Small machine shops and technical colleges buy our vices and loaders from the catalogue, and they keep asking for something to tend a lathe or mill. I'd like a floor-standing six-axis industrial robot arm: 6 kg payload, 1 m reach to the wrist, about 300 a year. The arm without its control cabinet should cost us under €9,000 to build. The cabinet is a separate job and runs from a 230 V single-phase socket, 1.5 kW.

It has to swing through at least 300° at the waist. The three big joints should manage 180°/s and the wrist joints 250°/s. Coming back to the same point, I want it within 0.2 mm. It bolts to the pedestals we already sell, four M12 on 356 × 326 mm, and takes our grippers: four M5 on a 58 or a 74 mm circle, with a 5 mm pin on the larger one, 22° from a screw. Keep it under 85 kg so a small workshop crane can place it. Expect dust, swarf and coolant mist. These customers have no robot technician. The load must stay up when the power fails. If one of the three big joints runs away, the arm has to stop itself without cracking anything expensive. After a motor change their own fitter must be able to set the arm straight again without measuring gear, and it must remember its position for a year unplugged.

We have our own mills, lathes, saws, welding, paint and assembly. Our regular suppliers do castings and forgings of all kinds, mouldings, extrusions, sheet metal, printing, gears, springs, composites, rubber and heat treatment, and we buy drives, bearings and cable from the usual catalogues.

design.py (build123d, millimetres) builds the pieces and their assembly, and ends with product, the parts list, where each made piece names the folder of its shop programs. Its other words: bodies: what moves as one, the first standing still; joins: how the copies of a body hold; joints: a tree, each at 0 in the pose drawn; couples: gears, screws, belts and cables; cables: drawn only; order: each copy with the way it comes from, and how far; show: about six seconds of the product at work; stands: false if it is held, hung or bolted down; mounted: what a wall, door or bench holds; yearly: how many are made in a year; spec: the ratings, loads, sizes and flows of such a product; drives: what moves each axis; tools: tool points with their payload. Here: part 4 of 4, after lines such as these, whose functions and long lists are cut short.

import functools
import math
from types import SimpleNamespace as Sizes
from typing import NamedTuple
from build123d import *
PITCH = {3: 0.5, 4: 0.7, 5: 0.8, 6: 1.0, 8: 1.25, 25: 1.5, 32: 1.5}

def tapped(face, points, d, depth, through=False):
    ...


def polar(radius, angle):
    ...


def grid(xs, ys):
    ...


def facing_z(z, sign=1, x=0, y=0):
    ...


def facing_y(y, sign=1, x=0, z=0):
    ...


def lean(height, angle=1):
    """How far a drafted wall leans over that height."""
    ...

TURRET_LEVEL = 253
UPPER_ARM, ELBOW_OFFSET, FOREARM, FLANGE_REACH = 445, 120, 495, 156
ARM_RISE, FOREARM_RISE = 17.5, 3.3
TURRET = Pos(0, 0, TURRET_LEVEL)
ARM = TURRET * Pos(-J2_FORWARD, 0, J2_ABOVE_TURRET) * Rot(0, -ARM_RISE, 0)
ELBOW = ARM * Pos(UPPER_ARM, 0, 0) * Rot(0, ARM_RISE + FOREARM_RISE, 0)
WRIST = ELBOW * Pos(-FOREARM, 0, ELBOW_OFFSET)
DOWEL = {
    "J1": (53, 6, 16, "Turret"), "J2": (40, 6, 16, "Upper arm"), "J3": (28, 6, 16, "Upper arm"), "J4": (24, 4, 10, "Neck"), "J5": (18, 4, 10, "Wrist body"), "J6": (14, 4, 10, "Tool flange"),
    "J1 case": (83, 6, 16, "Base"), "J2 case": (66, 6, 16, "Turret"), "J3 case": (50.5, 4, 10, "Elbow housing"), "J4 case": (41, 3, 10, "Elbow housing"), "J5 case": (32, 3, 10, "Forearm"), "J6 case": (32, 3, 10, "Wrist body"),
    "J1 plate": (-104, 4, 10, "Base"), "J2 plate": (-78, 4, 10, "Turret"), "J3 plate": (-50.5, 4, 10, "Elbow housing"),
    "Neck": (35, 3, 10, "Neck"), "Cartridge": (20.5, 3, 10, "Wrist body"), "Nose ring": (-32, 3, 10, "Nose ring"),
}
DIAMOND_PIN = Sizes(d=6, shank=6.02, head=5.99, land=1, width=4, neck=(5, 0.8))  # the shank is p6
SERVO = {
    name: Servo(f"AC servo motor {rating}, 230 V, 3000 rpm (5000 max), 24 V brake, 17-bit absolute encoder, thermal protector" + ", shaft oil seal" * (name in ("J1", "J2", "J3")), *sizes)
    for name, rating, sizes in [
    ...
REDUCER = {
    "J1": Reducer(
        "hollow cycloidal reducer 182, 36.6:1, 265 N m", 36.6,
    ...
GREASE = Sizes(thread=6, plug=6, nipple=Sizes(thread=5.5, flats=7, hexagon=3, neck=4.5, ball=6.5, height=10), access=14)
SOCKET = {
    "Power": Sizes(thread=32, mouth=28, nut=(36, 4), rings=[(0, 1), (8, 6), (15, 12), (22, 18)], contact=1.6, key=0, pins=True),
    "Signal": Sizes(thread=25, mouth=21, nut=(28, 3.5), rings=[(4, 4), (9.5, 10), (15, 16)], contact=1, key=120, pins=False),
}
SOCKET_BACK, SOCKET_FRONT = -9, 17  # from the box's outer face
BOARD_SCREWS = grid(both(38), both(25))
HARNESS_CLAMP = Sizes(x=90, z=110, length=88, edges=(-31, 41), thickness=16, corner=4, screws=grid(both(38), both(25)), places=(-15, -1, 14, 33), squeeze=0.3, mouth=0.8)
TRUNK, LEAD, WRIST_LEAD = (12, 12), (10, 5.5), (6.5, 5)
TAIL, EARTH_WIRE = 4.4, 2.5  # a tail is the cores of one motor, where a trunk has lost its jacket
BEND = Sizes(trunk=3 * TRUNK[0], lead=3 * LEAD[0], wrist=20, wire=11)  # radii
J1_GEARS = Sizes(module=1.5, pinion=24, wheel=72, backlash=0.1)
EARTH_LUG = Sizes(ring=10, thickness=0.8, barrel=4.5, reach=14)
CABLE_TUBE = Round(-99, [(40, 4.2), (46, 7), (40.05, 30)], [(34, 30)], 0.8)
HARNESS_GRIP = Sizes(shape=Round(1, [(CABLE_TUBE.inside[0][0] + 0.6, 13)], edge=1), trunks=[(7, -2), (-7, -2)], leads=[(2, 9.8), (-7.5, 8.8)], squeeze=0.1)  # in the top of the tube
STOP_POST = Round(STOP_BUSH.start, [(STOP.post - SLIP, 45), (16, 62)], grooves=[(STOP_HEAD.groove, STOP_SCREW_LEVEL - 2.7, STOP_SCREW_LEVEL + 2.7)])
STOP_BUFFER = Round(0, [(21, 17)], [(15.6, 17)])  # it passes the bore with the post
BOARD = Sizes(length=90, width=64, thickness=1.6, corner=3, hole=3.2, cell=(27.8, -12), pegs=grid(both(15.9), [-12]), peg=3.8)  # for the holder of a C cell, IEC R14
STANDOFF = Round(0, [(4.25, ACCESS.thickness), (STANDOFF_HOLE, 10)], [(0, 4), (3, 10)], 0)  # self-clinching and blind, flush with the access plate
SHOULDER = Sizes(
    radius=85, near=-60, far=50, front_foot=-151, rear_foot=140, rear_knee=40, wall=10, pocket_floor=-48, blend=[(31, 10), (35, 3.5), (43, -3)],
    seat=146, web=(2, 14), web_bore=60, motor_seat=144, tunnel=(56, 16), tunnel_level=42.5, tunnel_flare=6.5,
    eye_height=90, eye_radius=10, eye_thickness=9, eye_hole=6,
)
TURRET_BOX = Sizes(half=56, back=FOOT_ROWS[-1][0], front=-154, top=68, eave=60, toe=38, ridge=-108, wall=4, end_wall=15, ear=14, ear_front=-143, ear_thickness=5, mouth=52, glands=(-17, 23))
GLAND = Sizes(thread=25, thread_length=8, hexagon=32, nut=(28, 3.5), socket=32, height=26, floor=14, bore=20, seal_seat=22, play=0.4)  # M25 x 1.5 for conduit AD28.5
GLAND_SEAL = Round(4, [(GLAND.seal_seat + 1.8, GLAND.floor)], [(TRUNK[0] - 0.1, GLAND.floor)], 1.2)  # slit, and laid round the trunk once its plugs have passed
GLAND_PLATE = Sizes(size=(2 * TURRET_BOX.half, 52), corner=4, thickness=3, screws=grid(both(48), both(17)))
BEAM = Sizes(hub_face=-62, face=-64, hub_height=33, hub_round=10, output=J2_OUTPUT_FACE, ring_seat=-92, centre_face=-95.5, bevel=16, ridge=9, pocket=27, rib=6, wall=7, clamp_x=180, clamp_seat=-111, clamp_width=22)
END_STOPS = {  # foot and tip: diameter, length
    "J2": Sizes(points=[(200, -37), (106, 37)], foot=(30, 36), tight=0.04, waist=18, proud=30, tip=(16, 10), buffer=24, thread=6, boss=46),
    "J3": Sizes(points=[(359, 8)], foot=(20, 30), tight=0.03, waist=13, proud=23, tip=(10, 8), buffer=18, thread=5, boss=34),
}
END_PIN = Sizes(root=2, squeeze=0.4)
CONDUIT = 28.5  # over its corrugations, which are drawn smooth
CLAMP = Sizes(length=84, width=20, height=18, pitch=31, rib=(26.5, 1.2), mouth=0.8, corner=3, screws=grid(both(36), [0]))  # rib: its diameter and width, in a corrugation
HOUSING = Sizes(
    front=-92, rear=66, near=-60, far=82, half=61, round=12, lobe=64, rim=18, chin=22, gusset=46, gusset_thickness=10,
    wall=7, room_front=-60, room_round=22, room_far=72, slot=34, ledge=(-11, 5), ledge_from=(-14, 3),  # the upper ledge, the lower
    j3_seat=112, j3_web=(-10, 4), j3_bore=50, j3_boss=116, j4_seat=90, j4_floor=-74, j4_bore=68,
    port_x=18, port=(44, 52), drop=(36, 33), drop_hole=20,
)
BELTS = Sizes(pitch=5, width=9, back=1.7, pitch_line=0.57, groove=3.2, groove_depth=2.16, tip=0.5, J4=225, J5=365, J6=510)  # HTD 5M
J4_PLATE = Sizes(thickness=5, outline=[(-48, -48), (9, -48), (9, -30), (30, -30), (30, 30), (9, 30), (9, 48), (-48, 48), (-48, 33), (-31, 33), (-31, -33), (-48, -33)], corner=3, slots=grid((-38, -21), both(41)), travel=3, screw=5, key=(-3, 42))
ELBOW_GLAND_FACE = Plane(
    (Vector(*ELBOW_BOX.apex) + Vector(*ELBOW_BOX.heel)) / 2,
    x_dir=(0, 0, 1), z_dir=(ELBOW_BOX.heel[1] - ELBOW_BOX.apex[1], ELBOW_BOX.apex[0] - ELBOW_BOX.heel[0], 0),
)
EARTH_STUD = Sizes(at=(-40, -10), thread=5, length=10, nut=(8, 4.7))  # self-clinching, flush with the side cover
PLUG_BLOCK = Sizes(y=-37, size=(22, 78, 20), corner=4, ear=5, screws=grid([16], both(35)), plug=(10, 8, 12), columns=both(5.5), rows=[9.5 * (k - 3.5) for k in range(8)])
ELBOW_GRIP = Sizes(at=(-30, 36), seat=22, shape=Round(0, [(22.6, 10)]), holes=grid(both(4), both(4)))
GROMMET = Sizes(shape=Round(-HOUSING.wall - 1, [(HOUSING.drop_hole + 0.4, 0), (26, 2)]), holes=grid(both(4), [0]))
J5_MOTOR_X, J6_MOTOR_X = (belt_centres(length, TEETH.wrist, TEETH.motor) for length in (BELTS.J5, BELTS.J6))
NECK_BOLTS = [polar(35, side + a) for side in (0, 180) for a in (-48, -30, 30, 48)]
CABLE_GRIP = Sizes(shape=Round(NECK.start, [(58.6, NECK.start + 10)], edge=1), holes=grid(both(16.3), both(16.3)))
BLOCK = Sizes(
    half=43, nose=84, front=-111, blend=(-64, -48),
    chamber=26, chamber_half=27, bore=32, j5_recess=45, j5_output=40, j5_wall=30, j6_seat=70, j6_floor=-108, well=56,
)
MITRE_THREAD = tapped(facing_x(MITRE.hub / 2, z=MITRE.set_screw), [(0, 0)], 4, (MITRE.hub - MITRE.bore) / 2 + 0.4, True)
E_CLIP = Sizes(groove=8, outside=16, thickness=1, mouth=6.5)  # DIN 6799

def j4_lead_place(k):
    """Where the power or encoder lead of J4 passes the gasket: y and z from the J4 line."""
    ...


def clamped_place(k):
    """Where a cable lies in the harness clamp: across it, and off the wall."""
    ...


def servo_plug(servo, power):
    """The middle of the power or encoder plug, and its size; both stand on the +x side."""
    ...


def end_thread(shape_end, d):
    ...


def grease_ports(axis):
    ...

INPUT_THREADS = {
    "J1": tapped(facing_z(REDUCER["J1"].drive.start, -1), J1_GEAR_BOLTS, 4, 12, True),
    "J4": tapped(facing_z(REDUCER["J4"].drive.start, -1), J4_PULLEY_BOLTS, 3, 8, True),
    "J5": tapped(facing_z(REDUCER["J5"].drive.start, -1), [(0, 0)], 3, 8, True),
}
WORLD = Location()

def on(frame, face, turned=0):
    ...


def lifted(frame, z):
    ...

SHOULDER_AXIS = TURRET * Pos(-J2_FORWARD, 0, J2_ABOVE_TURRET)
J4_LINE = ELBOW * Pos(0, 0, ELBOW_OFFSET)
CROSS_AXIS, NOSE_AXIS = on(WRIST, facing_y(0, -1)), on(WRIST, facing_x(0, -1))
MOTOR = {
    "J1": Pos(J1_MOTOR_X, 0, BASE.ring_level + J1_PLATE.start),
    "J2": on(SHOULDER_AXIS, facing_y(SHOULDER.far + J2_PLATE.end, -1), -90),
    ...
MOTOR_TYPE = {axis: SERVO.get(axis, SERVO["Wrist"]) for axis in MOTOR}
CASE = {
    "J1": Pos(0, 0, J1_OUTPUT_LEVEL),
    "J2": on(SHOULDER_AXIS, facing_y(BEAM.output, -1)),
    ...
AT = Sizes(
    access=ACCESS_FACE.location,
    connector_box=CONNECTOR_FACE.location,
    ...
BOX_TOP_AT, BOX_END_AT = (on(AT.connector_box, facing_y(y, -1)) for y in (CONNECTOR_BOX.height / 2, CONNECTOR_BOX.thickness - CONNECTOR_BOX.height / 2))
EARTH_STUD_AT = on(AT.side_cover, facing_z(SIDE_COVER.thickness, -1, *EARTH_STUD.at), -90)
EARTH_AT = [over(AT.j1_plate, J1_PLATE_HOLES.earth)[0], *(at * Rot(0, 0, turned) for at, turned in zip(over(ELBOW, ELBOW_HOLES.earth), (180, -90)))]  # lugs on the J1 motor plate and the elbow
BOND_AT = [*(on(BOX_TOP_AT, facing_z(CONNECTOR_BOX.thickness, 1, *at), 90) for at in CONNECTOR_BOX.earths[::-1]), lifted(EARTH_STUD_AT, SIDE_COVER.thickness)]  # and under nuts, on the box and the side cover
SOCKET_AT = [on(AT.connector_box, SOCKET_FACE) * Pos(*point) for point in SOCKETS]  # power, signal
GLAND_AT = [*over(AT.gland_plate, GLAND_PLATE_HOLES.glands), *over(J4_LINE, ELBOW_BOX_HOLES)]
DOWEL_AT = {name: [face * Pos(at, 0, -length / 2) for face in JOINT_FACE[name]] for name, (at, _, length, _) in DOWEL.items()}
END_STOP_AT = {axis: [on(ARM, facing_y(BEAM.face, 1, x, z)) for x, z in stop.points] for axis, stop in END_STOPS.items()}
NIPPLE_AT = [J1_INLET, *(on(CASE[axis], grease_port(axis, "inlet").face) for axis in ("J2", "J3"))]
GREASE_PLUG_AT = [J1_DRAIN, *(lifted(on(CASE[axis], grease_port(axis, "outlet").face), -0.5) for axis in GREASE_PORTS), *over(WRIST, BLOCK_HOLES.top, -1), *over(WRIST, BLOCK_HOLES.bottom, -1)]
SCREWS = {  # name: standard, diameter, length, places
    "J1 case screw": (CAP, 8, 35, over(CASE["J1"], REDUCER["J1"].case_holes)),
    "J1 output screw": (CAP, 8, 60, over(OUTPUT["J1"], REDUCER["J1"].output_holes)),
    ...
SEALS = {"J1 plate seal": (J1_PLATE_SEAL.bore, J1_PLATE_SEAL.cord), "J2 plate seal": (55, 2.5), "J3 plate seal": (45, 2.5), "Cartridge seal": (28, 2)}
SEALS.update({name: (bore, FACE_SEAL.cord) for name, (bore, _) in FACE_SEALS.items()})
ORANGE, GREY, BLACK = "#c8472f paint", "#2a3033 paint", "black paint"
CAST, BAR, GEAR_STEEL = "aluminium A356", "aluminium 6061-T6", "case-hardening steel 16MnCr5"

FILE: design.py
MADE = {
    "Base": (CAST, GREY), "Turret": (CAST, ORANGE), "Upper arm": (CAST, ORANGE),
    "Elbow housing": (CAST, ORANGE), "Forearm": (CAST, ORANGE), "Wrist body": (CAST, ORANGE),
    "Neck": (BAR, ORANGE), "Nose ring": (BAR, ORANGE), "Tool flange": (BAR, ORANGE),
    "J1 motor plate": (BAR, "aluminium"), "J2 motor plate": (BAR, BLACK), "J3 motor plate": (BAR, "aluminium"), "Bevel cartridge": (BAR, "aluminium"),
    "J1 pinion": (GEAR_STEEL, "steel"), "J1 centre gear": (GEAR_STEEL, "steel"), "J2 input shaft": (GEAR_STEEL, "steel"), "J3 input shaft": (GEAR_STEEL, "steel"),
    "Cross shaft": ("steel C45", "steel"), "J6 shaft": ("steel C45", "steel"), "Cable tube": ("steel C45", "blackened steel"), "Stop post": ("structural steel S355", "blackened steel"), "Stop bush": ("steel C45", "blackened steel"),
    "J2 stop pin": ("structural steel S355", "blackened steel"), "J3 stop pin": ("structural steel S355", "blackened steel"),
    "Shoulder ring": ("structural steel S355", "blackened steel"), "Elbow ring": ("structural steel S355", "blackened steel"),
    "J4 pulley": (BAR, "aluminium"), "J4 motor pulley": (BAR, "aluminium"), "Wrist pulley": (BAR, "aluminium"), "Wrist motor pulley": (BAR, "aluminium"),
    "J4 pulley washer": ("steel DC01", "zinc steel"), "Wrist pulley washer": ("steel DC01", "zinc steel"),
    "J4 motor plate": ("mild steel S235", "zinc steel"), "Wrist motor plate": ("mild steel S235", "zinc steel"), "Gland plate": ("mild steel S235", BLACK),
    "Access plate": ("steel DC01", BLACK), "Connector box": ("steel DC01", BLACK), "Connector box end": ("steel DC01", BLACK), "Connector box top": ("steel DC01", BLACK),
    "Side cover": ("steel DC01", BLACK), "J2 motor cover": ("steel DC01", BLACK), "Hatch": ("steel DC01", BLACK),
    "Forearm cover": ("ABS", "black plastic"), "Rear cover": ("PA12", "black plastic"), "Turret cable box": ("PA12", "black plastic"), "Elbow cable box": ("PA12", "black plastic"),
    "Cable guard": ("acetal (POM)", "black plastic"), "Cable sleeve": ("acetal (POM)", "white plastic"), "Clamp half": ("PA12", "black plastic"), "Harness clamp": ("PA12", "black plastic"),
    "Cable bracket": ("PA12", "black plastic"), "Motor gasket": ("foam", "black rubber"),  # closed-cell EPDM
    "Battery board": ("FR4", "green plastic"),
}


def point(frame, *p):
    return [round(v, 3) for v in (frame * Pos(*p)).position]


def way(frame, *v):
    return [round(c, 5) for c in ((frame * Pos(*v)).position - frame.position)]


def threads(holes, male=False):
    frames = [holes.face.location * Pos(*p) for p in holes.points] if holes.kind == "tap" else []
    return [{"male": male, "d": holes.d, "pitch": PITCH[holes.d], "from": point(f, 0, 0, 0), "to": point(f, 0, 0, -holes.depth)} for f in frames]


def bought(name, finish, grams=None, tapped_holes=(), **more):
    return {"bought": name, "finish": finish, **({"grams": round(grams, 1)} if grams else {}), **({"threads": list(tapped_holes)} if tapped_holes else {}), **more}


def motor_pieces(kind, brake=BLACK, encoder=BLACK):
    servo = SERVO[kind]
    part = lambda share, finish, holes=(): bought(servo.name, finish, share * servo.grams, holes)
    return {
        f"{kind} motor stator": part(0.52, BLACK), f"{kind} motor bearing": part(0.015, "steel"), f"{kind} motor brake": part(0.18, brake), f"{kind} motor encoder": part(0.06, encoder),
        f"{kind} motor rotor": part(0.21, "steel", threads(end_thread(servo.shaft_length, servo.end_screw))),
        **({f"{kind} motor oil seal": {**part(0.003, "black rubber"), "material": "rubber NBR"}} if servo.oil_seal else {}),
    }


def reducer_pieces(axis):
    unit = REDUCER[axis]
    whole = sum(shape.volume for shape in (unit.case, unit.bearing, unit.output, unit.drive))
    part = lambda shape, finish, *patterns: bought(unit.name, finish, unit.grams * shape.volume / whole, [thread for holes in filter(None, patterns) for thread in threads(holes)])
    return {
        f"{axis} reducer case": part(unit.case, "blackened steel", unit.case_holes, *grease_ports(axis)), f"{axis} reducer bearing": part(unit.bearing, "steel"),
        f"{axis} reducer output": part(unit.output, "steel", unit.output_holes), f"{axis} reducer input": part(unit.drive, "steel", INPUT_THREADS.get(axis)),
    }


def dowel_piece(d, length):
    if d == DIAMOND_PIN.d:
        return bought(f"diamond locating pin {d} x {length}, shank p6, hardened and ground", "steel", 2.7, material="tool steel O1")
    return bought(f"ISO2338 {d}x{length}", "steel")


def male(d, length):
    return threads(tapped(facing_z(0), [(0, 0)], d, length), True)


def female(d, length):
    return threads(tapped(facing_z(length), [(0, 0)], d, length))


PIECES = {
    **{name: {"folder": name.lower().replace(" ", "_"), "material": material, "finish": finish} for name, (material, finish) in MADE.items()},
    **{name: bought(f"{standard} M{d}x{length}", "zinc steel") for name, (standard, d, length, _) in SCREWS.items()},
    **{name: bought(f"ORING {bore}x{cord}", "black rubber", material="rubber NBR") for name, (bore, cord) in SEALS.items()},
    **{f"{name} dowel": dowel_piece(d, length) for name, (_, d, length, _) in DOWEL.items()},
    **{f"{axis} belt": bought(f"timing belt HTD {getattr(BELTS, axis)}-5M-9", "black rubber", 0.037 * getattr(BELTS, axis), material="rubber CR") for axis in ("J4", "J5", "J6")},
    **{name: piece for axis in REDUCER for name, piece in reducer_pieces(axis).items()},
    **motor_pieces("J1"), **motor_pieces("J2"), **motor_pieces("J3", "aluminium", "#39424c plastic"), **motor_pieces("J4", encoder="#e2e2dc paint"), **motor_pieces("Wrist"),
    "Gear bearing outer ring": bought("BEARING 6901", "steel"), "Gear bearing inner ring": bought("BEARING 6901", "steel"),
    "End bearing outer ring": bought("ball bearing 6900-2RS 10 x 22 x 6", "steel", 6), "End bearing inner ring": bought("ball bearing 6900-2RS 10 x 22 x 6", "steel", 4),
    "Bevel shaft seal": bought("radial shaft seal 12 x 20 x 5", "black rubber", 2, material="rubber NBR"),
    "J6 end washer": bought("washer 3.2 x 12 x 1, captive on its screw", "zinc steel", 0.8, material="mild steel S235"),
    **{f"{axis} stop buffer": bought(f"buffer sleeve {stop.tip[0] - END_PIN.squeeze} x {stop.buffer} x {stop.tip[1]}, 95 Shore A", "black rubber", material="TPU") for axis, stop in END_STOPS.items()},
    "Fork bearing outer ring": bought("ball bearing 6810-2RS 50 x 65 x 7", "steel", 31), "Fork bearing inner ring": bought("ball bearing 6810-2RS 50 x 65 x 7", "steel", 21),
    "Mitre gear": bought("mitre gear, module 1.25, 20 teeth, hardened, bore 8", "blackened steel", 34, threads(MITRE_THREAD), material="steel C45"),
    "Key": bought("parallel key DIN 6885 A 3 x 3 x 10", "steel", 0.7, material="steel C45"),
    "Insert": bought("INSERT M4x8", "brass"), "Small insert": bought("INSERT M3x6", "brass"),
    "Grease plug": bought("taper plug DIN 906 M6 x 1", "zinc steel", 0.9, male(GREASE.thread, GREASE.plug), material="mild steel S235"),
    "Grease nipple": bought("grease nipple DIN 71412 A M6 x 1", "zinc steel", 2.5, male(GREASE.thread, GREASE.nipple.thread), material="mild steel S235"),
    "Earth lug": bought("ring terminal M5 for 2.5 mm2, serrated, tinned", "nickel", 1.2, material="copper"),
    "E-clip": bought(f"DIN6799 {E_CLIP.groove}", "blackened steel"),
    "Lip seal": bought("radial shaft seal 40 x 52 x 7", "black rubber", 12, material="rubber NBR"),
    "Hole plug": bought("blanking plug for a hole of 8", "black rubber", 0.4, material="rubber EPDM"),
    "Grommet": bought("slit cable grommet 20, two leads of 5 and 6.5", "black rubber", 3, material="rubber EPDM"),
    "Cable grip": bought("slit strain relief grommet 58, four leads of 5 and 6.5", "black rubber", 30, material="rubber EPDM"),
    "Elbow grip": bought("slit strain relief grommet 22, four leads of 5 and 6.5", "black rubber", 4, material="rubber EPDM"),
    "Fitting seal": bought("slit sealing insert 22 for a cable of 12", "black rubber", 3, material="rubber EPDM"),
    "Earth stud": bought(f"STUD M{EARTH_STUD.thread}x{EARTH_STUD.length}", "blackened steel"), "Earth nut": bought(f"ISO4032 M{EARTH_STUD.thread}", "zinc steel"),
    "Harness grip": bought("slit strain relief grommet 34, four cables of 5.5 to 12", "black rubber", 10, material="rubber EPDM"),
    "Stop buffer": bought("buffer sleeve 15.6 x 21 x 17", "black rubber", 4, material="TPU"),
    "Standoff": bought("self-clinching blind standoff M3 x 10, knurled head", "blackened steel", 0.8, threads(tapped(facing_z(STANDOFF.end), [(0, 0)], 3, STANDOFF.end - STANDOFF.inside[0][1])), material="mild steel S235"),
    "Conduit fitting": bought("conduit fitting AD28.5, bore 20, with a seat for a sealing insert, M25 x 1.5", "black plastic", 14, male(GLAND.thread, GLAND.thread_length), material="PA6"),
    "Power socket": bought("rear-mounted circular panel socket M32, 37 pins, key A, 400 V 13 A, shell earthed", "nickel", 75, male(SOCKET["Power"].thread, -SOCKET_FRONT)),
    "Signal socket": bought("rear-mounted screened circular panel socket M25, 30 female contacts, key B, 60 V 3 A", "nickel", 45, male(SOCKET["Signal"].thread, -SOCKET_FRONT)),
    **{f"{name} socket nut": bought(f"lock nut M{socket.thread} x 1.5", "nickel", grams, female(socket.thread, socket.nut[1])) for (name, socket), grams in zip(SOCKET.items(), (11, 6))},
    "Fitting nut": bought("lock nut M25 x 1.5", "nickel", 6, female(GLAND.thread, GLAND.nut[1])),
    "Plug block": bought("plug terminal block with eight pairs of keyed 7-pole plugs, 400 V 10 A", "green plastic", 85, material="PA6 V0"),
}
PIECES["Black cover screw"]["finish"] = PIECES["Harness clamp screw"]["finish"] = "blackened steel"


def one(*names):
    return [f"{name}-1" for name in names]


def every(*names):
    return [f"{name}-{k + 1}" for name in names for k in range(len(SCREWS[name][3]))]


def numbers(name, *which):
    return [f"{name}-{k}" for k in which]


def half(name, second):
    """The first or the second half of a set of screws."""
    names = every(name)
    return names[len(names) // 2 :] if second else names[: len(names) // 2]


def stator(axis):
    kind, k = (axis, 1) if axis in SERVO else ("Wrist", 1 + (axis == "J6"))
    return [f"{kind} motor {part}-{k}" for part in ("stator", "brake", "encoder", *["oil seal"] * bool(SERVO[kind].oil_seal))] + numbers(f"{kind} motor bearing", 2 * k - 1, 2 * k)


def rotor(axis):
    return f"{axis} motor rotor-1" if axis in SERVO else f"Wrist motor rotor-{1 + (axis == 'J6')}"


def case(axis):
    return one(f"{axis} reducer case", f"{axis} reducer bearing")


def output(axis):
    return one(f"{axis} reducer output", f"{axis} dowel")


def wrist_pulley(k, motor):
    """A wrist pulley with its washer and end screw; k is 1 for J5 and 2 for J6."""
    n = k if motor else k + 2
    return [f"Wrist motor pulley-{k}" if motor else f"Wrist pulley-{k}", f"Wrist pulley washer-{n}", f"Wrist end screw-{n}"]


def bevel(k):
    return [f"Mitre gear-{k}", f"Mitre set screw-{k}", f"Key-{k}", f"Gear bearing inner ring-{k}", f"End bearing inner ring-{k}"]


HOLE_PLUGS = numbers("Hole plug", *range(1, len(NECK_BOLTS) + 1))
STANDOFFS = numbers("Standoff", *range(1, len(BOARD_SCREWS) + 1))
INSERTS = numbers("Insert", *range(1, len(GLAND_PLATE.screws) + 1))
SMALL_INSERTS = numbers("Small insert", *range(1, len(HARNESS_CLAMP.screws) + 1))
END_PINS, END_BUFFERS = ([f"{axis} stop {name}-{k + 1}" for axis, stop in END_STOPS.items() for k in range(len(stop.points))] for name in ("pin", "buffer"))
BOX_ENDS = one("Connector box end", "Connector box top")
# The belts run round, but are listed with the link that carries them
BODIES = {
    "base": one("Base"),
    "turret": one("Turret", "Cable tube", "Cable guard", "Turret cable box", "Gland plate", "J2 motor plate", "J2 plate seal", "J2 case seal", "J2 motor seal", "J2 motor cover", "Harness grip", "J2 case dowel", "J2 plate dowel")
    + output("J1") + case("J2") + stator("J2") + numbers("Conduit fitting", 1, 2) + numbers("Fitting seal", 1, 2) + numbers("Fitting nut", 1, 2) + numbers("Grease nipple", 2) + numbers("Grease plug", 3) + INSERTS
    + every("J1 output screw", "Guard screw", "J2 case screw", "J2 plate screw", "J2 motor screw", "Motor cover screw", "Turret box screw", "Gland plate screw"),
    "upper arm": one("Upper arm", "Shoulder ring", "Elbow ring") + output("J2") + output("J3") + numbers("Clamp half", 1, 2) + END_PINS + END_BUFFERS + every("Shoulder ring screw", "Elbow ring screw", "Clamp screw"),
    "elbow": one("Elbow housing", "J3 motor plate", "J3 plate seal", "J3 case seal", "J3 motor seal", "J4 motor plate", "J4 belt", "Plug block", "Grommet", "Rear cover", "Side cover", "Elbow cable box") + case("J3") + case("J4") + stator("J3") + stator("J4")
    + one("J3 case dowel", "J3 plate dowel", "J4 case dowel") + numbers("Grease nipple", 3) + numbers("Grease plug", 4)
    + one("Cable bracket", "Elbow grip", "Motor gasket", "Earth stud") + numbers("Earth lug", 2, 3, 6) + numbers("Earth screw", 2, 3) + numbers("Earth nut", 3)
    + numbers("Conduit fitting", 3, 4) + numbers("Fitting seal", 3, 4) + numbers("Fitting nut", 3, 4) + every("Bracket screw", "J3 case screw", "J3 motor screw", "J4 case screw", "J4 motor screw", "J4 plate screw", "Plug block screw", "Rear cover screw", "Side cover screw", "Black cover screw", "Elbow box screw"),
    "forearm": one("Forearm", "Neck", "Neck dowel", "J5 case dowel", "Cable sleeve", "Cable grip", "J5 belt", "J6 belt", "Fork bearing outer ring") + output("J4") + case("J5") + stator("J5") + stator("J6")
    + [f"{name}-{k}" for name in ("Forearm cover", "Hatch", "Wrist motor plate") for k in (1, 2)] + HOLE_PLUGS
    + every("J4 output screw", "Neck screw", "J5 case screw", "Wrist motor screw", "Wrist plate screw", "Cover screw", "Hatch screw"),
    "wrist": one("Wrist body", "Nose ring", "Fork bearing inner ring", "J6 case dowel", "Nose ring dowel") + output("J5") + case("J6") + numbers("Grease plug", 5, 6)
    + [f"{name}-{k}" for name in ("Bevel cartridge", "Cartridge seal", "Cartridge dowel", "Bevel shaft seal", "Gear bearing outer ring", "End bearing outer ring") for k in (1, 2)]
    + every("J5 output screw", "Cartridge screw", "J6 case screw"),
    "flange": one("Tool flange", "J6 output seal") + output("J6") + every("Flange screw"),
    "J1 input": one("J1 reducer input", "J1 centre gear") + every("Centre gear screw"),
    "J1 rotor": [rotor("J1"), *one("J1 pinion", "Pinion set screw")],
    "J2 rotor": [rotor("J2"), *one("J2 reducer input", "J2 input shaft", "J2 shaft screw")],
    "J3 rotor": [rotor("J3"), *one("J3 reducer input", "J3 input shaft", "J3 shaft screw")],
    "J4 input": one("J4 reducer input", "J4 pulley") + every("J4 pulley screw"),
    "J4 rotor": [rotor("J4"), *one("J4 motor pulley", "J4 pulley washer", "J4 end screw")],
    "J5 input": one("J5 reducer input") + wrist_pulley(1, False),
    "J5 rotor": [rotor("J5"), *wrist_pulley(1, True)],
    "J6 input": one("J6 reducer input", "J6 shaft", "E-clip", "J6 end washer", "J6 end screw") + bevel(2),
    "J6 cross shaft": one("Cross shaft") + bevel(1) + wrist_pulley(2, False),
    "J6 rotor": [rotor("J6"), *wrist_pulley(2, True)],
}


def hinge(name, fixed, moving, frame, travel=None):
    return {"name": name, "type": "hinge", "on": fixed, "moves": moving, "at": point(frame, 0, 0, 0), "axis": way(frame, 0, 0, 1), **({"range": travel} if travel else {})}


def idler(name, fixed, frame):
    return hinge(name, fixed, name, frame)


def reduction(axis, follower, ratio):
    return {"follows": follower, "drive": axis, "ratio": ratio, "between": one(f"{axis} reducer input", f"{axis} reducer output"), "unit": True}


def drive(axis, rated, peak, speed, **more):
    return {"joint": axis, "by": [stator(axis)[0], rotor(axis)], "rated": rated, "peak": peak, "speed": speed, "brake": True, **more}


def put(names, frame=WORLD, v=(0, 0, 1), travel=150):
    return {"put": names, "from": way(frame, *v), "travel": travel}


def put_by(names, frame, *moves):
    return {"put": names, "path": [way(frame, *move) for move in moves]}


def drive_in(name, travel=150, names=None):
    """A set of screws, along their own axis."""
    names = names or every(name)
    return put(names, SCREWS[name][3][int(names[0].rpartition("-")[2]) - 1], travel=travel)


def group(name, first, *steps):
    return {"group": name, "steps": [{"put": first}, *steps]}


def motor(axis):
    return stator(axis) + [rotor(axis)]


def reducer(axis):
    return case(axis) + one(f"{axis} reducer output", f"{axis} reducer input")


def bearing(name, k):
    return [f"{name} bearing outer ring-{k}", f"{name} bearing inner ring-{k}"]


def nipple(k):
    return put([f"Grease nipple-{k}"], NIPPLE_AT[k - 1], travel=25)


def grease_plug(k):
    return put([f"Grease plug-{k}"], GREASE_PLUG_AT[k - 1], travel=40)


def cartridge(k, shaft, frame):
    """Every bearing is pressed by its inner ring, with the shaft or the cartridge on the anvil."""
    return [
        group(f"bevel shaft {k}", [shaft], put(bearing("Gear", k), frame, travel=100), put([f"Mitre gear-{k}"], frame, DOWN, 30), drive_in("Mitre set screw", 30, [f"Mitre set screw-{k}"])),
        group(f"cartridge {k}", [f"Bevel cartridge-{k}"], *([put(bearing("Fork", 1), frame, DOWN, 40)] if k == 1 else []), put([f"Bevel shaft seal-{k}"], frame, DOWN, 30),
              {"put": [f"Cartridge seal-{k}"], "in_place": "opened"}, put([f"@bevel shaft {k}"], frame, DOWN, 110), put(bearing("End", k), frame, travel=70),
              put([f"Key-{k}"], frame, (1, 0, 0), 40), *([put(one("E-clip"), frame, (-1, 0, 0), 40)] if k == 2 else [])),
    ]


def wrist_drive(k, axis):
    """The motor stands loose on its ledges until the belt is on and tensioned."""
    pulley, washer, end = wrist_pulley(k, True)
    driven, driven_washer, driven_end = wrist_pulley(k, False)
    out = MOTOR[axis]
    return [
        group(f"{axis} motor", motor(axis), put([f"Wrist motor plate-{k}"], out, travel=40), drive_in("Wrist motor screw", 130, half("Wrist motor screw", k - 1)), put([pulley], out, travel=40)),
        put([driven], out, travel=40), put([f"@{axis} motor"], out), put(one(f"{axis} belt"), out, travel=40),
        put([washer, driven_washer], out, travel=30), put([end, driven_end], out, travel=30), drive_in("Wrist plate screw", 60, half("Wrist plate screw", k - 1)),
    ]


DOWN = (0, 0, -1)
ORDER = [
    {"put": one("Base")},
    group("harness clamp", one("Harness clamp"), put(SMALL_INSERTS, AT.harness_clamp, DOWN, 20)),
    put_by(["@harness clamp"], WORLD, (0, 20, 0), (0, 0, -170)), drive_in("Harness clamp screw", 30), drive_in("Blanking screw", 30),
    put(one("Stop bush"), WORLD, DOWN, 220), group("stop", one("Stop post"), put(one("Stop buffer"), travel=40)), put(["@stop"], WORLD, DOWN, 290), drive_in("Stop set screw", 30),
    put(one("J1 case seal", "J1 case dowel"), travel=50), put(one("J1 plate dowel"), WORLD, DOWN, 200), put(reducer("J1"), travel=100), drive_in("J1 case screw", 80), grease_plug(2),
    group("turret", one("Turret"), put(one("J1 dowel"), WORLD, DOWN, 30), put(one("Cable tube"), WORLD, DOWN, 60), put(one("Harness grip"), WORLD, DOWN, 130),
          put_by(one("Cable guard"), WORLD, (0, 0, 1), (0, 230, 0)), put_by(every("Guard screw"), WORLD, (0, 0, 12), (0, 200, 0))),
    put(["@turret"]), drive_in("J1 output screw", 300), put(one("J1 centre gear"), WORLD, DOWN, 220), drive_in("Centre gear screw", 220),
    group("J1 plate", one("J1 motor plate"), put(one("J1 plate seal", "Lip seal"), travel=30),
          put(one("Earth lug", "J1 motor seal"), WORLD, DOWN, 20), nipple(1), grease_plug(1), drive_in("Earth screw", 30, one("Earth screw"))),
    put(["@J1 plate"], WORLD, DOWN, 200), drive_in("J1 plate screw", 220),
    group("J1 motor", motor("J1"), put(one("J1 pinion"), travel=50), drive_in("Pinion set screw", 60)),
    put(["@J1 motor"], WORLD, DOWN, 220), drive_in("J1 motor screw", 220),
    put(one("J2 case seal", "J2 case dowel"), CASE["J2"], travel=200), put(reducer("J2"), CASE["J2"], travel=200), drive_in("J2 case screw", 200),
    nipple(2), grease_plug(3), put(one("J2 plate dowel"), AT.j2_plate, travel=30),
    group("J2 plate", one("J2 motor plate"), {"put": one("J2 plate seal"), "in_place": "opened"}, put(one("J2 motor seal"), AT.j2_plate, travel=20)),
    put(["@J2 plate"], AT.j2_plate), drive_in("J2 plate screw"),
    group("J2 motor", motor("J2"), put(one("J2 input shaft"), MOTOR["J2"], travel=50), drive_in("J2 shaft screw", 70)),
    put(["@J2 motor"], AT.j2_plate, travel=220), drive_in("J2 motor screw", 220),
    put(one("J2 motor cover"), AT.motor_cover, travel=220), drive_in("Motor cover screw", 220),
    group("upper arm", one("Upper arm"), put(one("J2 dowel", "J3 dowel"), AT.j2_plate, travel=30), put(END_PINS, AT.j2_plate, travel=40), put(END_BUFFERS, AT.j2_plate, travel=30)),
    put(["@upper arm"], CASE["J2"], (0, 0, 1), 200), put(one("Shoulder ring"), CASE["J2"]), drive_in("Shoulder ring screw"),
    group("turret box", one("Turret cable box"), put(INSERTS, AT.gland_plate, travel=20)),
    put(["@turret box"], WORLD, (0, -1, 0)), drive_in("Turret box screw", 250),
    group("gland plate", one("Gland plate"), put(numbers("Conduit fitting", 1, 2), AT.gland_plate, travel=30), put(numbers("Fitting nut", 1, 2), AT.gland_plate, DOWN, 20)),
    put(["@gland plate"], AT.gland_plate), drive_in("Gland plate screw"), put(numbers("Fitting seal", 1, 2), AT.gland_plate, travel=30),
    group("J3 plate", one("J3 motor plate"), {"put": one("J3 plate seal"), "in_place": "opened"}, put(one("J3 motor seal"), AT.j3_plate, travel=20)),
    group("J3 motor", motor("J3"), put(one("J3 input shaft"), MOTOR["J3"], travel=50), drive_in("J3 shaft screw", 70)),
    group("J4 motor", motor("J4"), put(one("J4 motor plate"), MOTOR["J4"], travel=50), drive_in("J4 motor screw", 200), put(one("J4 motor pulley"), MOTOR["J4"], travel=50),
          put(one("J4 pulley washer"), MOTOR["J4"], travel=30), drive_in("J4 end screw", 30)),
    group("elbow box", one("Elbow cable box"), put(numbers("Conduit fitting", 3, 4), GLAND_AT[2], travel=60),
          put_by(numbers("Fitting nut", 3, 4), J4_LINE, -6 * ELBOW_GLAND_FACE.z_dir, (0, 60, 0))),
    group("elbow", one("Elbow housing"), put(one("Grommet"), AT.grommet, travel=20),
          put(one("J3 case seal", "J3 case dowel"), CASE["J3"], travel=80), put(reducer("J3"), CASE["J3"], travel=80),
          put(one("J3 plate dowel"), AT.j3_plate, travel=30), put(["@J3 plate"], AT.j3_plate), drive_in("J3 case screw"), nipple(3), grease_plug(4),
          put(["@J3 motor"], AT.j3_plate), drive_in("J3 motor screw", 180),
          put(one("Plug block"), AT.plug_block), drive_in("Plug block screw"), put(numbers("Earth lug", 2, 3), EARTH_AT[1]), drive_in("Earth screw", 150, numbers("Earth screw", 2, 3)),
          put(one("J4 case dowel"), CASE["J4"], travel=40), put(reducer("J4"), CASE["J4"], travel=80), drive_in("J4 case screw", 50), put(one("J4 pulley"), AT.j4_pulley), drive_in("J4 pulley screw"),
          # The belt is hung on first; the motor enters it at the slack end of its slots and is drawn out to tension it
          put(one("J4 belt"), AT.j4_plate), put_by(["@J4 motor"], AT.j4_plate, (-J4_PLATE.travel, 0, 0), (0, 0, 150)), drive_in("J4 plate screw", 200),
          put(["@elbow box"], CASE["J3"], travel=40), drive_in("Elbow box screw", 80), put(numbers("Fitting seal", 3, 4), GLAND_AT[2], travel=30)),
    put(["@elbow"], AT.j3_plate, travel=120), put(one("Elbow ring"), CASE["J3"]), drive_in("Elbow ring screw"),
    put(one("Cable sleeve", "J4 dowel"), CASE["J4"], travel=130), put(one("Neck"), CASE["J4"], travel=40), drive_in("J4 output screw"), put(one("Neck dowel", "Cable grip"), CASE["J4"], travel=20),
    put(one("Forearm"), CASE["J4"], travel=40), drive_in("Neck screw", 340), put(HOLE_PLUGS, NOSE_AXIS, travel=130),
    group("wrist body", one("Wrist body"), put(numbers("Cartridge dowel", 2) + one("J6 case dowel"), NOSE_AXIS, travel=90), grease_plug(5), grease_plug(6)),
    put(["@wrist body"], NOSE_AXIS, travel=120), put(one("Cartridge dowel"), CROSS_AXIS, travel=50), put(one("J5 case dowel"), CASE["J5"], DOWN, 40),
    group("J5 reducer", reducer("J5"), put(one("J5 dowel"), CASE["J5"], travel=20)),
    put(["@J5 reducer"], CASE["J5"], DOWN, 60), drive_in("J5 case screw", 60), drive_in("J5 output screw"),
    *cartridge(1, "Cross shaft-1", AT.bevels[0]), put(["@cartridge 1"], CROSS_AXIS, travel=90), drive_in("Cartridge screw", 70, half("Cartridge screw", False)),
    *cartridge(2, "J6 shaft-1", AT.bevels[1]), put(["@cartridge 2"], NOSE_AXIS, travel=130), drive_in("Cartridge screw", 110, half("Cartridge screw", True)),
    put(reducer("J6"), NOSE_AXIS, travel=40), put(one("J6 end washer"), NOSE_AXIS, travel=30), drive_in("J6 end screw", 30),
    group("nose ring", one("Nose ring"), put(one("Nose ring dowel"), NOSE_AXIS, DOWN, 20)), put(["@nose ring"], NOSE_AXIS, travel=40), drive_in("J6 case screw", 50),
    put(one("J6 dowel", "J6 output seal"), NOSE_AXIS, travel=20), put(one("Tool flange"), NOSE_AXIS, travel=30), drive_in("Flange screw", 40),
    *wrist_drive(1, "J5"), *wrist_drive(2, "J6"),
    *[step for k in (0, 1) for step in (
        put([f"Forearm cover-{k + 1}"], AT.covers[k], travel=60), drive_in("Cover screw", 60, half("Cover screw", k)),
        put([f"Hatch-{k + 1}"], AT.hatches[k], travel=30), drive_in("Hatch screw", 30, half("Hatch screw", k)))],
    put(one("Cable bracket"), AT.j4_plate), drive_in("Bracket screw"), put(one("Elbow grip"), AT.j4_plate), {"put": one("Motor gasket"), "in_place": "opened"},
    put_by(one("Rear cover"), J4_LINE, (16, 0, 0), (0, -150, 0)), drive_in("Rear cover screw"),
    group("side cover", one("Side cover"), put(one("Earth stud"), AT.side_cover, travel=20), put(numbers("Earth lug", 6), EARTH_STUD_AT, travel=20), put(numbers("Earth nut", 3), EARTH_STUD_AT, travel=20)),
    put(["@side cover"], AT.side_cover, travel=100), drive_in("Side cover screw", 100), drive_in("Black cover screw", 100),
    put(one("Clamp half"), AT.clamp, travel=80), put(numbers("Clamp half", 2), AT.clamp, travel=80), drive_in("Clamp screw", 80),
    group("connector box", one("Connector box"), put(BOX_ENDS, AT.connector_box, DOWN, 60), drive_in("Box earth screw", 30),
          *(put_by(names, BOX_TOP_AT, (0, 0, 15), (0, -50, 0)) for names in (numbers("Earth lug", 4, 5), numbers("Earth nut", 1, 2))),
          put_by(one("Power socket", "Signal socket"), AT.connector_box, (22, 0, 0), (0, 0, -50)), put(one("Power socket nut", "Signal socket nut"), SOCKET_AT[0], travel=40)),
    put(["@connector box"], AT.connector_box, travel=80), drive_in("Connector box screw", 100),
    group("access plate", one("Access plate"), put(STANDOFFS, AT.access, travel=20), put(one("Battery board"), AT.board, travel=40), drive_in("Board screw", 40)),
    put(["@access plate"], AT.access, travel=80), drive_in("Access plate screw", 80),
]


def via(body, frame, p, direction):
    return [body, point(frame, *p), way(frame, *Vector(*direction).normalized())]


def cable(d, *points, finish="black rubber"):
    return {"d": d, "finish": finish, "through": list(points)}


def spots(frame, *points):
    return [(frame * Pos(*p)).position for p in points]


def run(body, radius, corners, aside=Vector()):
    """Straight runs from corner to corner, joined by bends of that radius; aside is the cable's place in a bundle that takes this way."""
    legs = [(b - a).normalized() for a, b in zip(corners, corners[1:])]
    marks = [(corners[0] + aside, legs[0])]
    for corner, before, after in zip(corners[1:], legs, legs[1:]):
        angle, about = before.get_angle(after), Axis((0, 0, 0), before.cross(after))
        spoke = before.cross(about.direction) * radius
        centre = corner - before * lean(radius, angle / 2) - spoke
        marks += [(centre + (spoke + aside).rotate(about, a), before.rotate(about, a)) for a in (0, angle / 2, angle)]
        aside = aside.rotate(about, angle)
    marks.append((corners[-1] + aside, legs[-1]))
    apart = [mark for mark, following in zip(marks, marks[1:]) if (following[0] - mark[0]).length > 0.5] + marks[-1:]
    return [via(body, WORLD, p, direction) for p, direction in apart]


def plug(axis, power, side, straight):
    """The last corner and the end of a lead that comes to a motor's plug from that side of it."""
    middle, size = servo_plug(MOTOR_TYPE[axis], power)
    return spots(MOTOR[axis], *([m + k * (s / 2 + off) for m, k, s in zip(middle, side, size)] for off in (straight, 0)))


# The clamp holds both conduits fast, and each joint has a loop of its own. At the shoulder they stand out along J2, 290 and 320 long, where their ends part by 256 and 289 at most;
# behind the elbow they are 510 and 610 long, for 373 and 405. Their points are fixed to the links
SHOULDER_LOOP = [
    [((-34, -178, 100), (-0.73, -0.68, 0.1)), ((-60, -204, 142), (0.05, 0.05, 1)), ((73, -174, 36), (0.7, 0.73, 0))],
    [((0, -185, 99), (-0.66, -0.73, -0.18)), ((-36, -222, 147), (0.1, -0.05, 1)), ((108, -183, 22), (0.42, 0.6, -0.67))],
]
ELBOW_LOOP = [
    [((58, -125, -28), (0.9, 0.2, 0.4)), ((118, -113, 38), (0.05, -0.25, 0.95))],
    [((78, -126, -55), (0.9, 0.2, 0.4)), ((155, -116, 32), (-0.1, -0.1, 1)), ((106, -128, 114), (-0.8, -0.07, 0.55))],
]


def conduit(k):
    """The way of one conduit from the turret's box to the elbow's: k is 0 for the inner one and 1 for the outer."""
    aside, beam = (1 - 2 * k) * CLAMP.pitch / 2, BEAM.clamp_seat - CLAMP.height
    return [
        via("turret", GLAND_AT[k], (0, 0, GLAND.floor), (0, 0, 1)),
        via("turret", GLAND_AT[k], (0, 0, GLAND.height), (0, 0, 1)),
        *[via("turret", TURRET, *spot) for spot in SHOULDER_LOOP[k][:2]],
        via("upper arm", ARM, *SHOULDER_LOOP[k][2]),
        via("upper arm", ARM, (BEAM.clamp_x - CLAMP.width / 2, beam, aside), (1, 0, 0)),
        via("upper arm", ARM, (BEAM.clamp_x + CLAMP.width / 2, beam, aside), (1, 0, 0)),
        via("upper arm", ARM, (345, beam - 9, aside - 33), (1, -0.05, -0.25)),
        *[via("elbow", ELBOW, *spot) for spot in ELBOW_LOOP[k]],
        via("elbow", GLAND_AT[2 + k], (0, 0, GLAND.height), (0, 0, -1)),
        via("elbow", GLAND_AT[2 + k], (0, 0, GLAND.floor), (0, 0, -1)),
    ]


# The harness inside, of screened robot cable that is made for 360 degrees of twist a metre. It is made up and tested on the bench with its sockets and plugs, and drawn in from the base, the leads of J2 first.
# Each trunk ends in four tails of different lengths, whose plugs of 8 x 10 pass tube, tunnel, fittings and conduit in file; every grip and seal is slit, and goes on afterwards
FRONT, REAR, UP = (-1, 0, 0), (1, 0, 0), (0, 0, 1)

J1_LOOP = Sizes(leaves=-12, corners=[(-98, -58, 52), (-92, -2, 34)], fan=1.25)  # from the clamp to the grip each cable is 475 or more long, for 170 degrees each way
ELBOW_BEND, ELBOW_DIP = 24, (5, -23)  # the wrist leads' loop behind the sleeve: its radius, and the y and z of its lowest run
NECK_COIL = [(4.5, -468, 99), (4.5, -468, 89), (35, -412, 62), (38, -313, 47), (37, -196, 38), (37, -98, 27), (23, 0, 20)]  # its corners: radius, angle from the lead's hole in the grip, z


def from_socket(k, high, deep=0):
    """The corners out of the back of a base socket and through the rear wall; k is 0 for power and 1 for signals."""
    across = SOCKET_BACK - BEND.trunk - deep
    return spots(SOCKET_AT[k], (high, -deep, SOCKET_BACK), (high, -deep, across), (high, 2 * BEND.trunk + 2, across))


def through_j1(k, high, place, x, y):
    """Along the wall through the harness clamp, in a loop that takes the twist, and up the cable tube to the grip at x, y."""
    (across, off), end, start = clamped_place(place), HARNESS_CLAMP.length / 2, from_socket(k, high)
    rear, front = (HARNESS_CLAMP.x - at for at in (start[-1].X, J1_LOOP.leaves))
    loop = [(a + x / 2, b + y / 2, z + J1_LOOP.fan * across) for a, b, z in J1_LOOP.corners]
    loop += [(x, y, loop[-1][2]), (x, y, TURRET_LEVEL + CABLE_TUBE.start)]
    return [
        *run("base", BEND.trunk, start + spots(AT.harness_clamp, (rear, across, off), (-end, across, off))),
        *run("base", BEND.trunk, spots(AT.harness_clamp, (end, across, off), (front, across, off)) + spots(WORLD, *loop)),
        via("turret", TURRET, (x, y, HARNESS_GRIP.shape.start), UP),
    ]


BREAK_OUT = -20  # where a trunk's jacket ends, from the face of the elbow's box


def trunk(k):
    """Power or signals for J3 to J6, from the base into the elbow; power takes the outer conduit."""
    (x, y), n = HARNESS_GRIP.trunks[k], 1 - k
    tunnel = spots(TURRET, (x, y, HARNESS_GRIP.shape.end), (x, y, 69), ((x + TURRET_BOX.glands[n]) / 2, SHOULDER.near - 0.5, SHOULDER.tunnel_level))
    return cable(
        TRUNK[k], *through_j1(k, (10, -6.5)[k], 1 + k, x, y),
        *run("turret", BEND.trunk, tunnel + spots(GLAND_AT[n], (0, 0, -15.5), (0, 0, GLAND_SEAL.start + 1))), *conduit(n),
        via("elbow", GLAND_AT[2 + n], (0, 0, BREAK_OUT), DOWN),
    )


def j1_lead(k):
    start = from_socket(k, (-11.2, 3)[k])
    way_down = spots(WORLD, (190, 24, start[-1].Z), (186, 16, 34)) if k else start[2:]
    return cable(LEAD[k], *run("base", BEND.lead, start[:2] + way_down + plug("J1", not k, REAR, 16)))


def j2_lead(k):
    x, y = HARNESS_GRIP.leads[k]
    floor = spots(TURRET, (x, y, HARNESS_GRIP.shape.end), (x, y, 52), (x, 80, 56))
    return cable(LEAD[k], *through_j1(k, (-1.1, 9)[k], 3 * k, x, y), *run("turret", BEND.lead, floor + plug("J2", not k, UP, 35 + 45 * k)))


def from_block(column, row, x):
    """The corners out of a plug of the block, and back to that x."""
    p = PLUG_BLOCK
    return spots(AT.plug_block, *((p.columns[column], p.rows[row], height) for height in (p.size[2] + p.plug[2], x - HOUSING.room_front)))


def tail(k, column, upper):
    """The cores of one motor, from the end of a trunk's jacket to their plug."""
    x, y = (TAIL / 2 * side for side in (2 * upper - 1, 1 - 2 * column))
    start = spots(GLAND_AT[3 - k], (x, y, BREAK_OUT), (x, y, BREAK_OUT - 4))
    return cable(TAIL, *run("elbow", BEND.wrist, start + from_block(column, 4 - 2 * k + upper, 4)[::-1]))


def j3_lead(k):
    """From the block under the J4 motor to the grommet, and down to the J3 motor."""
    x, y, level = HOUSING.drop[0] + GROMMET.holes[k][0], HOUSING.drop[1], PLUG_BLOCK.rows[0]
    inside = spots(J4_LINE, *[(x, -4, level - 3)] * k, (x, y, level - 0.2 - 3 * k))
    end = plug("J3", not k, (0, -1, 0), 22 + 26 * k)
    return cable(WRIST_LEAD[k], *run("elbow", 3 * WRIST_LEAD[k], from_block(1, k, x) + inside + spots(ELBOW, (x, y, 36)) + end))


def j4_lead(k):
    """From the block under the J4 motor, and through its gasket."""
    x, (y, z) = 55 - 7 * k, j4_lead_place(k)
    return cable(WRIST_LEAD[k], *run("elbow", BEND.wrist, from_block(0, k, x) + spots(J4_LINE, *[(x, -14, z)] * k, (x, y, z)) + plug("J4", not k, UP, 0)[1:]))


def wrist_lead(axis, k):
    """From the block through the elbow's grip, round a loop, through the hollow J4, round a coil in the neck and through the forearm's grip to a motor.
    From grip to grip each lead is 505 or more long, for 180 degrees each way."""
    column, upper = axis == "J5", (axis == "J6") != k
    y, z = ELBOW_GRIP.holes[column + 2 * upper]
    hole = CABLE_GRIP.holes[1 - column + 2 * upper]
    held = spots(AT.elbow_grip, (y, z, -7), (y, z, 0))
    back = HOUSING.rear + 6
    loop = spots(J4_LINE, (30, *ELBOW_GRIP.at), (back, *ELBOW_GRIP.at), (back, *ELBOW_DIP), (30, *ELBOW_DIP), (13, 0, 0), (-2, 0, 0))
    clock = math.degrees(math.atan2(hole[1], hole[0]))
    coil = spots(AT.neck, *((*polar(r, clock + a), along) for r, a, along in NECK_COIL), (*hole, CABLE_GRIP.shape.end))
    out = spots(AT.neck, (*hole, CABLE_GRIP.shape.start), (*hole, CABLE_GRIP.shape.start - 11))
    past = spots(WRIST, (J6_MOTOR_X + 32, -16, 27 * (2 * k - 1)))
    end = plug(axis, not k, REAR, 11) if axis == "J6" else past + plug(axis, not k, (0, 1 - 2 * k, 0), 21.5)
    return cable(
        WRIST_LEAD[k], *run("elbow", BEND.wrist, from_block(column, 6 + upper, -21) + held), via("elbow", AT.elbow_grip, (y, z, ELBOW_GRIP.shape.end), UP),
        *run("elbow", ELBOW_BEND, loop, Vector(way(J4_LINE, 0, y, z)).normalized() * NECK_COIL[0][0]),
        *run("forearm", BEND.wrist, coil), *run("forearm", BEND.wrist, out + end),
    )


def from_lug(at, straight):
    """The corners out of an earth lug."""
    return spots(at, *((EARTH_LUG.reach + off, 0, EARTH_LUG.barrel / 2 + 0.2) for off in (0, straight)))


def earth(body, corners, d=EARTH_WIRE):
    return cable(d, *run(body, 3 * d, corners), finish="green plastic")


BATTERY_PLUG = (-36, 14)
CABLES = [
    *[cable(CONDUIT, *conduit(k), finish="black corrugated plastic") for k in (0, 1)],
    *[lead(k) for lead in (j1_lead, j2_lead, trunk, j3_lead, j4_lead) for k in (0, 1)],
    *[tail(k, column, upper) for k in (0, 1) for column, upper in grid((0, 1), (0, 1))],
    *[wrist_lead(axis, k) for axis in ("J5", "J6") for k in (0, 1)],
    # The battery lead, with a loop that lets the access plate come off
    cable(3, *run("base", BEND.wire, from_socket(1, -5, 9)[:2] + spots(WORLD, (208, 18, 134), (200, 96, 20), (46, 96, 20)) + spots(AT.board, (*BATTERY_PLUG, 28), (*BATTERY_PLUG, BOARD.thickness)))),
    # The earth wires: from the power socket to the base, from both sockets to their box, from the plug block to the elbow, and from the elbow to its side cover, with slack to lift that off
    earth("base", from_socket(0, -5, 11)[:2] + spots(WORLD, (208, 20, 84), (195, 60, 120)) + from_lug(EARTH_AT[0], 80)[::-1], 3.5),
    *[earth("base", from_lug(BOND_AT[k], 8) + spots(SOCKET_AT[k], (5, 2 * k - 11, -53 + 34 * k), (5, 2 * k - 11, SOCKET_BACK))) for k in (0, 1)],
    earth("elbow", spots(AT.plug_block, *((0, -PLUG_BLOCK.size[1] / 2 - off, 4) for off in (0, 10))) + from_lug(EARTH_AT[1], 2)[::-1]),
    earth("elbow", from_lug(EARTH_AT[2], 50) + spots(J4_LINE, (-40, 58, -44), (-40, 58, -16)) + from_lug(BOND_AT[2], 12)[::-1]),
]
J2_RANGE = [ARM_RISE - 200, ARM_RISE]  # 110 forward of upright to 90 back
J3_RANGE = [-12, 173]

product = {
    "name": "Six-axis industrial robot arm, 6 kg, 1 m",
    "yearly": 300,
    "pieces": PIECES,
    "bodies": BODIES,
    "joins": [
        ["Cable tube-1", "Turret-1", "press"], ["Lip seal-1", "J1 motor plate-1", "press"], ["Stop buffer-1", "Stop post-1", "press"], ["Stop bush-1", "Base-1", "press"],
        ["Grommet-1", "Elbow housing-1", "press"], ["Cable grip-1", "Neck-1", "press"], ["Harness grip-1", "Cable tube-1", "press"],
        ["Elbow grip-1", "Cable bracket-1", "press"], *[[f"Fitting seal-{k}", f"Conduit fitting-{k}", "press"] for k in (1, 2, 3, 4)], ["Motor gasket-1", "J4 motor stator-1", "press"],
        *[[name, "Connector box-1", "weld"] for name in BOX_ENDS],
        # The round dowels are m6 pins in reamed holes, drawn at their nominal size
        *[[f"{name} dowel-{k + 1}", f"{link}-1", "press"] for name, (*_, link) in DOWEL.items() for k in range(len(DOWEL_AT[name]))],
        *[[pin, "Upper arm-1", "press"] for pin in END_PINS], *[[buffer, pin, "press"] for buffer, pin in zip(END_BUFFERS, END_PINS)],
        ["Fork bearing inner ring-1", "Bevel cartridge-1", "press"],
        *[[f"{name} bearing inner ring-{k}", shaft, "press"] for name in ("Gear", "End") for k, shaft in ((1, "Cross shaft-1"), (2, "J6 shaft-1"))],
        *[[f"Bevel shaft seal-{k}", f"Bevel cartridge-{k}", "press"] for k in (1, 2)],
        ["E-clip-1", "J6 shaft-1", "snap"],
        # Stretched into their grooves
        ["J2 plate seal-1", "J2 motor plate-1", "press"], ["J3 plate seal-1", "J3 motor plate-1", "press"], *[[f"Cartridge seal-{k}", f"Bevel cartridge-{k}", "press"] for k in (1, 2)],
        *[[name, "Forearm-1", "press"] for name in HOLE_PLUGS],
        *[[name, "Access plate-1", "press"] for name in STANDOFFS], ["Earth stud-1", "Side cover-1", "press"],  # clinched
        *[[name, "Turret cable box-1", "press"] for name in INSERTS], *[[name, "Harness clamp-1", "press"] for name in SMALL_INSERTS],  # melted in, with a knurl
    ],
    # The ranges are the controller's, which also keeps the wrist off the base while the elbow is folded. J1, J2 and J3 have buffered stops just beyond their ranges.
    # Every axis is zeroed by a pin or gauge across the joint, with the upper arm upright, the forearm level and the others as drawn.
    "joints": [
        hinge("J1", "base", "turret", CASE["J1"], [-170, 170]),
        hinge("J2", "turret", "upper arm", on(SHOULDER_AXIS, facing_y(BEAM.output)), J2_RANGE),
        hinge("J3", "upper arm", "elbow", on(ELBOW, facing_y(BEAM.output)), J3_RANGE),
        hinge("J4", "elbow", "forearm", CASE["J4"], [-180, 180]),
        hinge("J5", "forearm", "wrist", on(WRIST, facing_y(0)), [-115, 115]),
        hinge("J6", "wrist", "flange", CASE["J6"], [-360, 360]),
        idler("J1 input", "base", CASE["J1"]), idler("J1 rotor", "base", MOTOR["J1"]),
        idler("J2 rotor", "turret", AT.j2_plate), idler("J3 rotor", "elbow", AT.j3_plate),
        idler("J4 input", "elbow", CASE["J4"]), idler("J4 rotor", "elbow", MOTOR["J4"]),
        idler("J5 input", "forearm", AT.wrist_pulleys[0]), idler("J5 rotor", "forearm", MOTOR["J5"]),
        idler("J6 input", "wrist", lifted(NOSE_AXIS, BLOCK.half)), idler("J6 cross shaft", "wrist", lifted(CROSS_AXIS, BLOCK.half)), idler("J6 rotor", "forearm", MOTOR["J6"]),
    ],
    "couples": [
        reduction("J1", "J1 input", -REDUCER["J1"].ratio),
        {"follows": "J1 rotor", "drive": "J1 input", "ratio": -J1_GEARS.wheel / J1_GEARS.pinion, "between": one("J1 pinion", "J1 centre gear")},
        reduction("J2", "J2 rotor", -REDUCER["J2"].ratio),
        reduction("J3", "J3 rotor", REDUCER["J3"].ratio),
        reduction("J4", "J4 input", -REDUCER["J4"].ratio),
        {"follows": "J4 rotor", "drive": "J4 input", "between": one("J4 motor pulley", "J4 pulley"), "belt": "J4 belt-1"},
        reduction("J5", "J5 input", -REDUCER["J5"].ratio),
        {"follows": "J5 rotor", "drive": "J5 input", "between": one("Wrist motor pulley", "Wrist pulley"), "belt": "J5 belt-1"},
        reduction("J6", "J6 input", -REDUCER["J6"].ratio),
        {"follows": "J6 cross shaft", "drive": "J6 input", "ratio": -1, "between": numbers("Mitre gear", 1, 2)},
        # This belt runs from the forearm to a shaft in the wrist, so J5 also turns the J6 input by its own angle, and the controller takes that out
        {"follows": "J6 rotor", "drive": "J6 cross shaft", "between": ["Wrist motor pulley-2", "Wrist pulley-2"], "belt": "J6 belt-1"},
    ],
    # Rated and peak: the lesser of the reducer's rating and motor torque x ratio x 0.75 (0.7 with a belt); speeds at 3,750 to 4,700 rpm.
    # Weight and payload ask 218 N m of J2, 82 of J3 and 11 of J5, which holds 17 with the load's centre 100 mm off the flange.
    # The controller ramps in 0.2 s with up to 1 kg and in 0.5 s with that load at full reach. With J1, J2, J3 and J5 all ramping at once, J2 then peaks at 455 N m, J3 at 211 and J5 at 45,
    # and J4's bearing tilts with 178 of the 187 N m that it allows.
    "drives": [
        drive("J1", 195, 580, 220), drive("J2", 268, 670, 200), drive("J3", 115, 244, 220),
        drive("J4", 33, 73, 360), drive("J5", 22, 57, 280), drive("J6", 7, 23, 450, **{"with": "J5"}),
    ],
    "tools": [{"on": "Tool flange-1", "at": point(NOSE_AXIS, 0, 0, FLANGE_REACH), "payload_kg": 6}],
    # The cabinet stands apart; it feeds the two sockets on the base.
    # Rails: 320 V DC link from 230 V mains, behind a 16 A breaker and the contactor; 24 V, fused at 4 A, for the brakes; 5 V 1.2 A for the encoders; a 3.6 V cell, fused at 100 mA, for their turn counters.
    # J1 750 W, 4.7 A (15 A peak), and J2 1000 W, 5.7 A (18 A peak): drivers 1 and 2, a lead each of 4 x 1.5 mm2 and a brake pair from the power socket.
    # J3 400 W, 2.8 A (9 A peak), J4 200 W, 1.5 A (5 A), J5 and J6 100 W, 1 A (3.5 A): drivers 3 to 6, the power trunk to the plug block, then a lead each of 4 x 0.5 mm2 and a brake pair.
    # Brakes: 24 V 0.3 to 0.5 A, one output on each driver, in the motor's own lead. The fourth core of each lead earths the motor and its link.
    # The earth pin of the power socket has a wire of its own to a screw in the J1 motor plate, which lies bare on the base, another to the connector box, and one through the trunk to a screw in the elbow;
    # a wire from there bonds the side cover by its stud. Upper arm and wrist hold nothing live.
    # Encoders: 5 V 0.15 A and a data pair in a screen to each driver's input; J1 and J2 by their leads from the signal socket, J3 to J6 by the signal trunk and the plug block. Each reads its motor's thermal protector and sends that with its data.
    # Their battery pairs are spliced to the battery lead behind the signal socket. Poles: power 6 x (4 + 2) + earth = 37; signal 6 x (4 + screen) = 30; plug block 25 + 4 x 7 = 53 of 56.
    # The stop buttons on cabinet and pendant open the contactor and the 24 V rail: the drives lose power and the brakes close. The arm has no fan.
    "cables": CABLES,
    "order": ORDER,
    "show": [
        {"move": {"J2": -70, "J3": 60, "J5": -40}, "seconds": 1.2},
        {"move": {"J1": 50, "J2": -112, "J3": 78, "J5": -58, "J6": 90}, "seconds": 1.1},
        {"move": {"J1": 0, "J2": -72, "J3": 98, "J4": 95, "J5": 60, "J6": 0}, "seconds": 1.2},
        {"move": {"J1": -125, "J2": -105, "J3": 72, "J4": 0, "J5": -58, "J6": -180}, "seconds": 1.3},
        {"move": {"J1": 0, "J2": 0, "J3": 0, "J4": 0, "J5": 0, "J6": 0}, "seconds": 1.4},
    ],
    "stands": False,
    "mounted": ["Base-1"],
    "spec": {
        "grams": 66000, "volts": 230, "watts": 1500,
        "loads": [  # the payload at three times its weight, the peak torque of J1 on its stop, and the force of the bending post in its bush
            {"on": "Tool flange-1", "newtons": 180, "way": DOWN, "at": point(NOSE_AXIS, 0, 0, FLANGE_REACH)},
            {"on": "Stop post-1", "newtons": 4060, "way": (0, 1, 0), "at": point(AT.stop, 0, 0, STOP_POST.outside[0][1] + STOP_BUFFER.end / 2)},
            {"on": "Stop bush-1", "newtons": 15000, "way": (0, 1, 0), "at": point(AT.stop, 0, 0, 0)},
            # the stall of J2 and J3 on their stop pins
            {"on": "J2 stop pin-2", "newtons": 7900, "way": way(ARM, 0.5, 0, -0.87), "at": point(END_STOP_AT["J2"][1], 0, 0, END_STOPS["J2"].proud - 4)},
            {"on": "J3 stop pin-1", "newtons": 3800, "way": way(ARM, 0, 0, -1), "at": point(END_STOP_AT["J3"][0], 0, 0, END_STOPS["J3"].proud - 3)},
        ],
    },
}
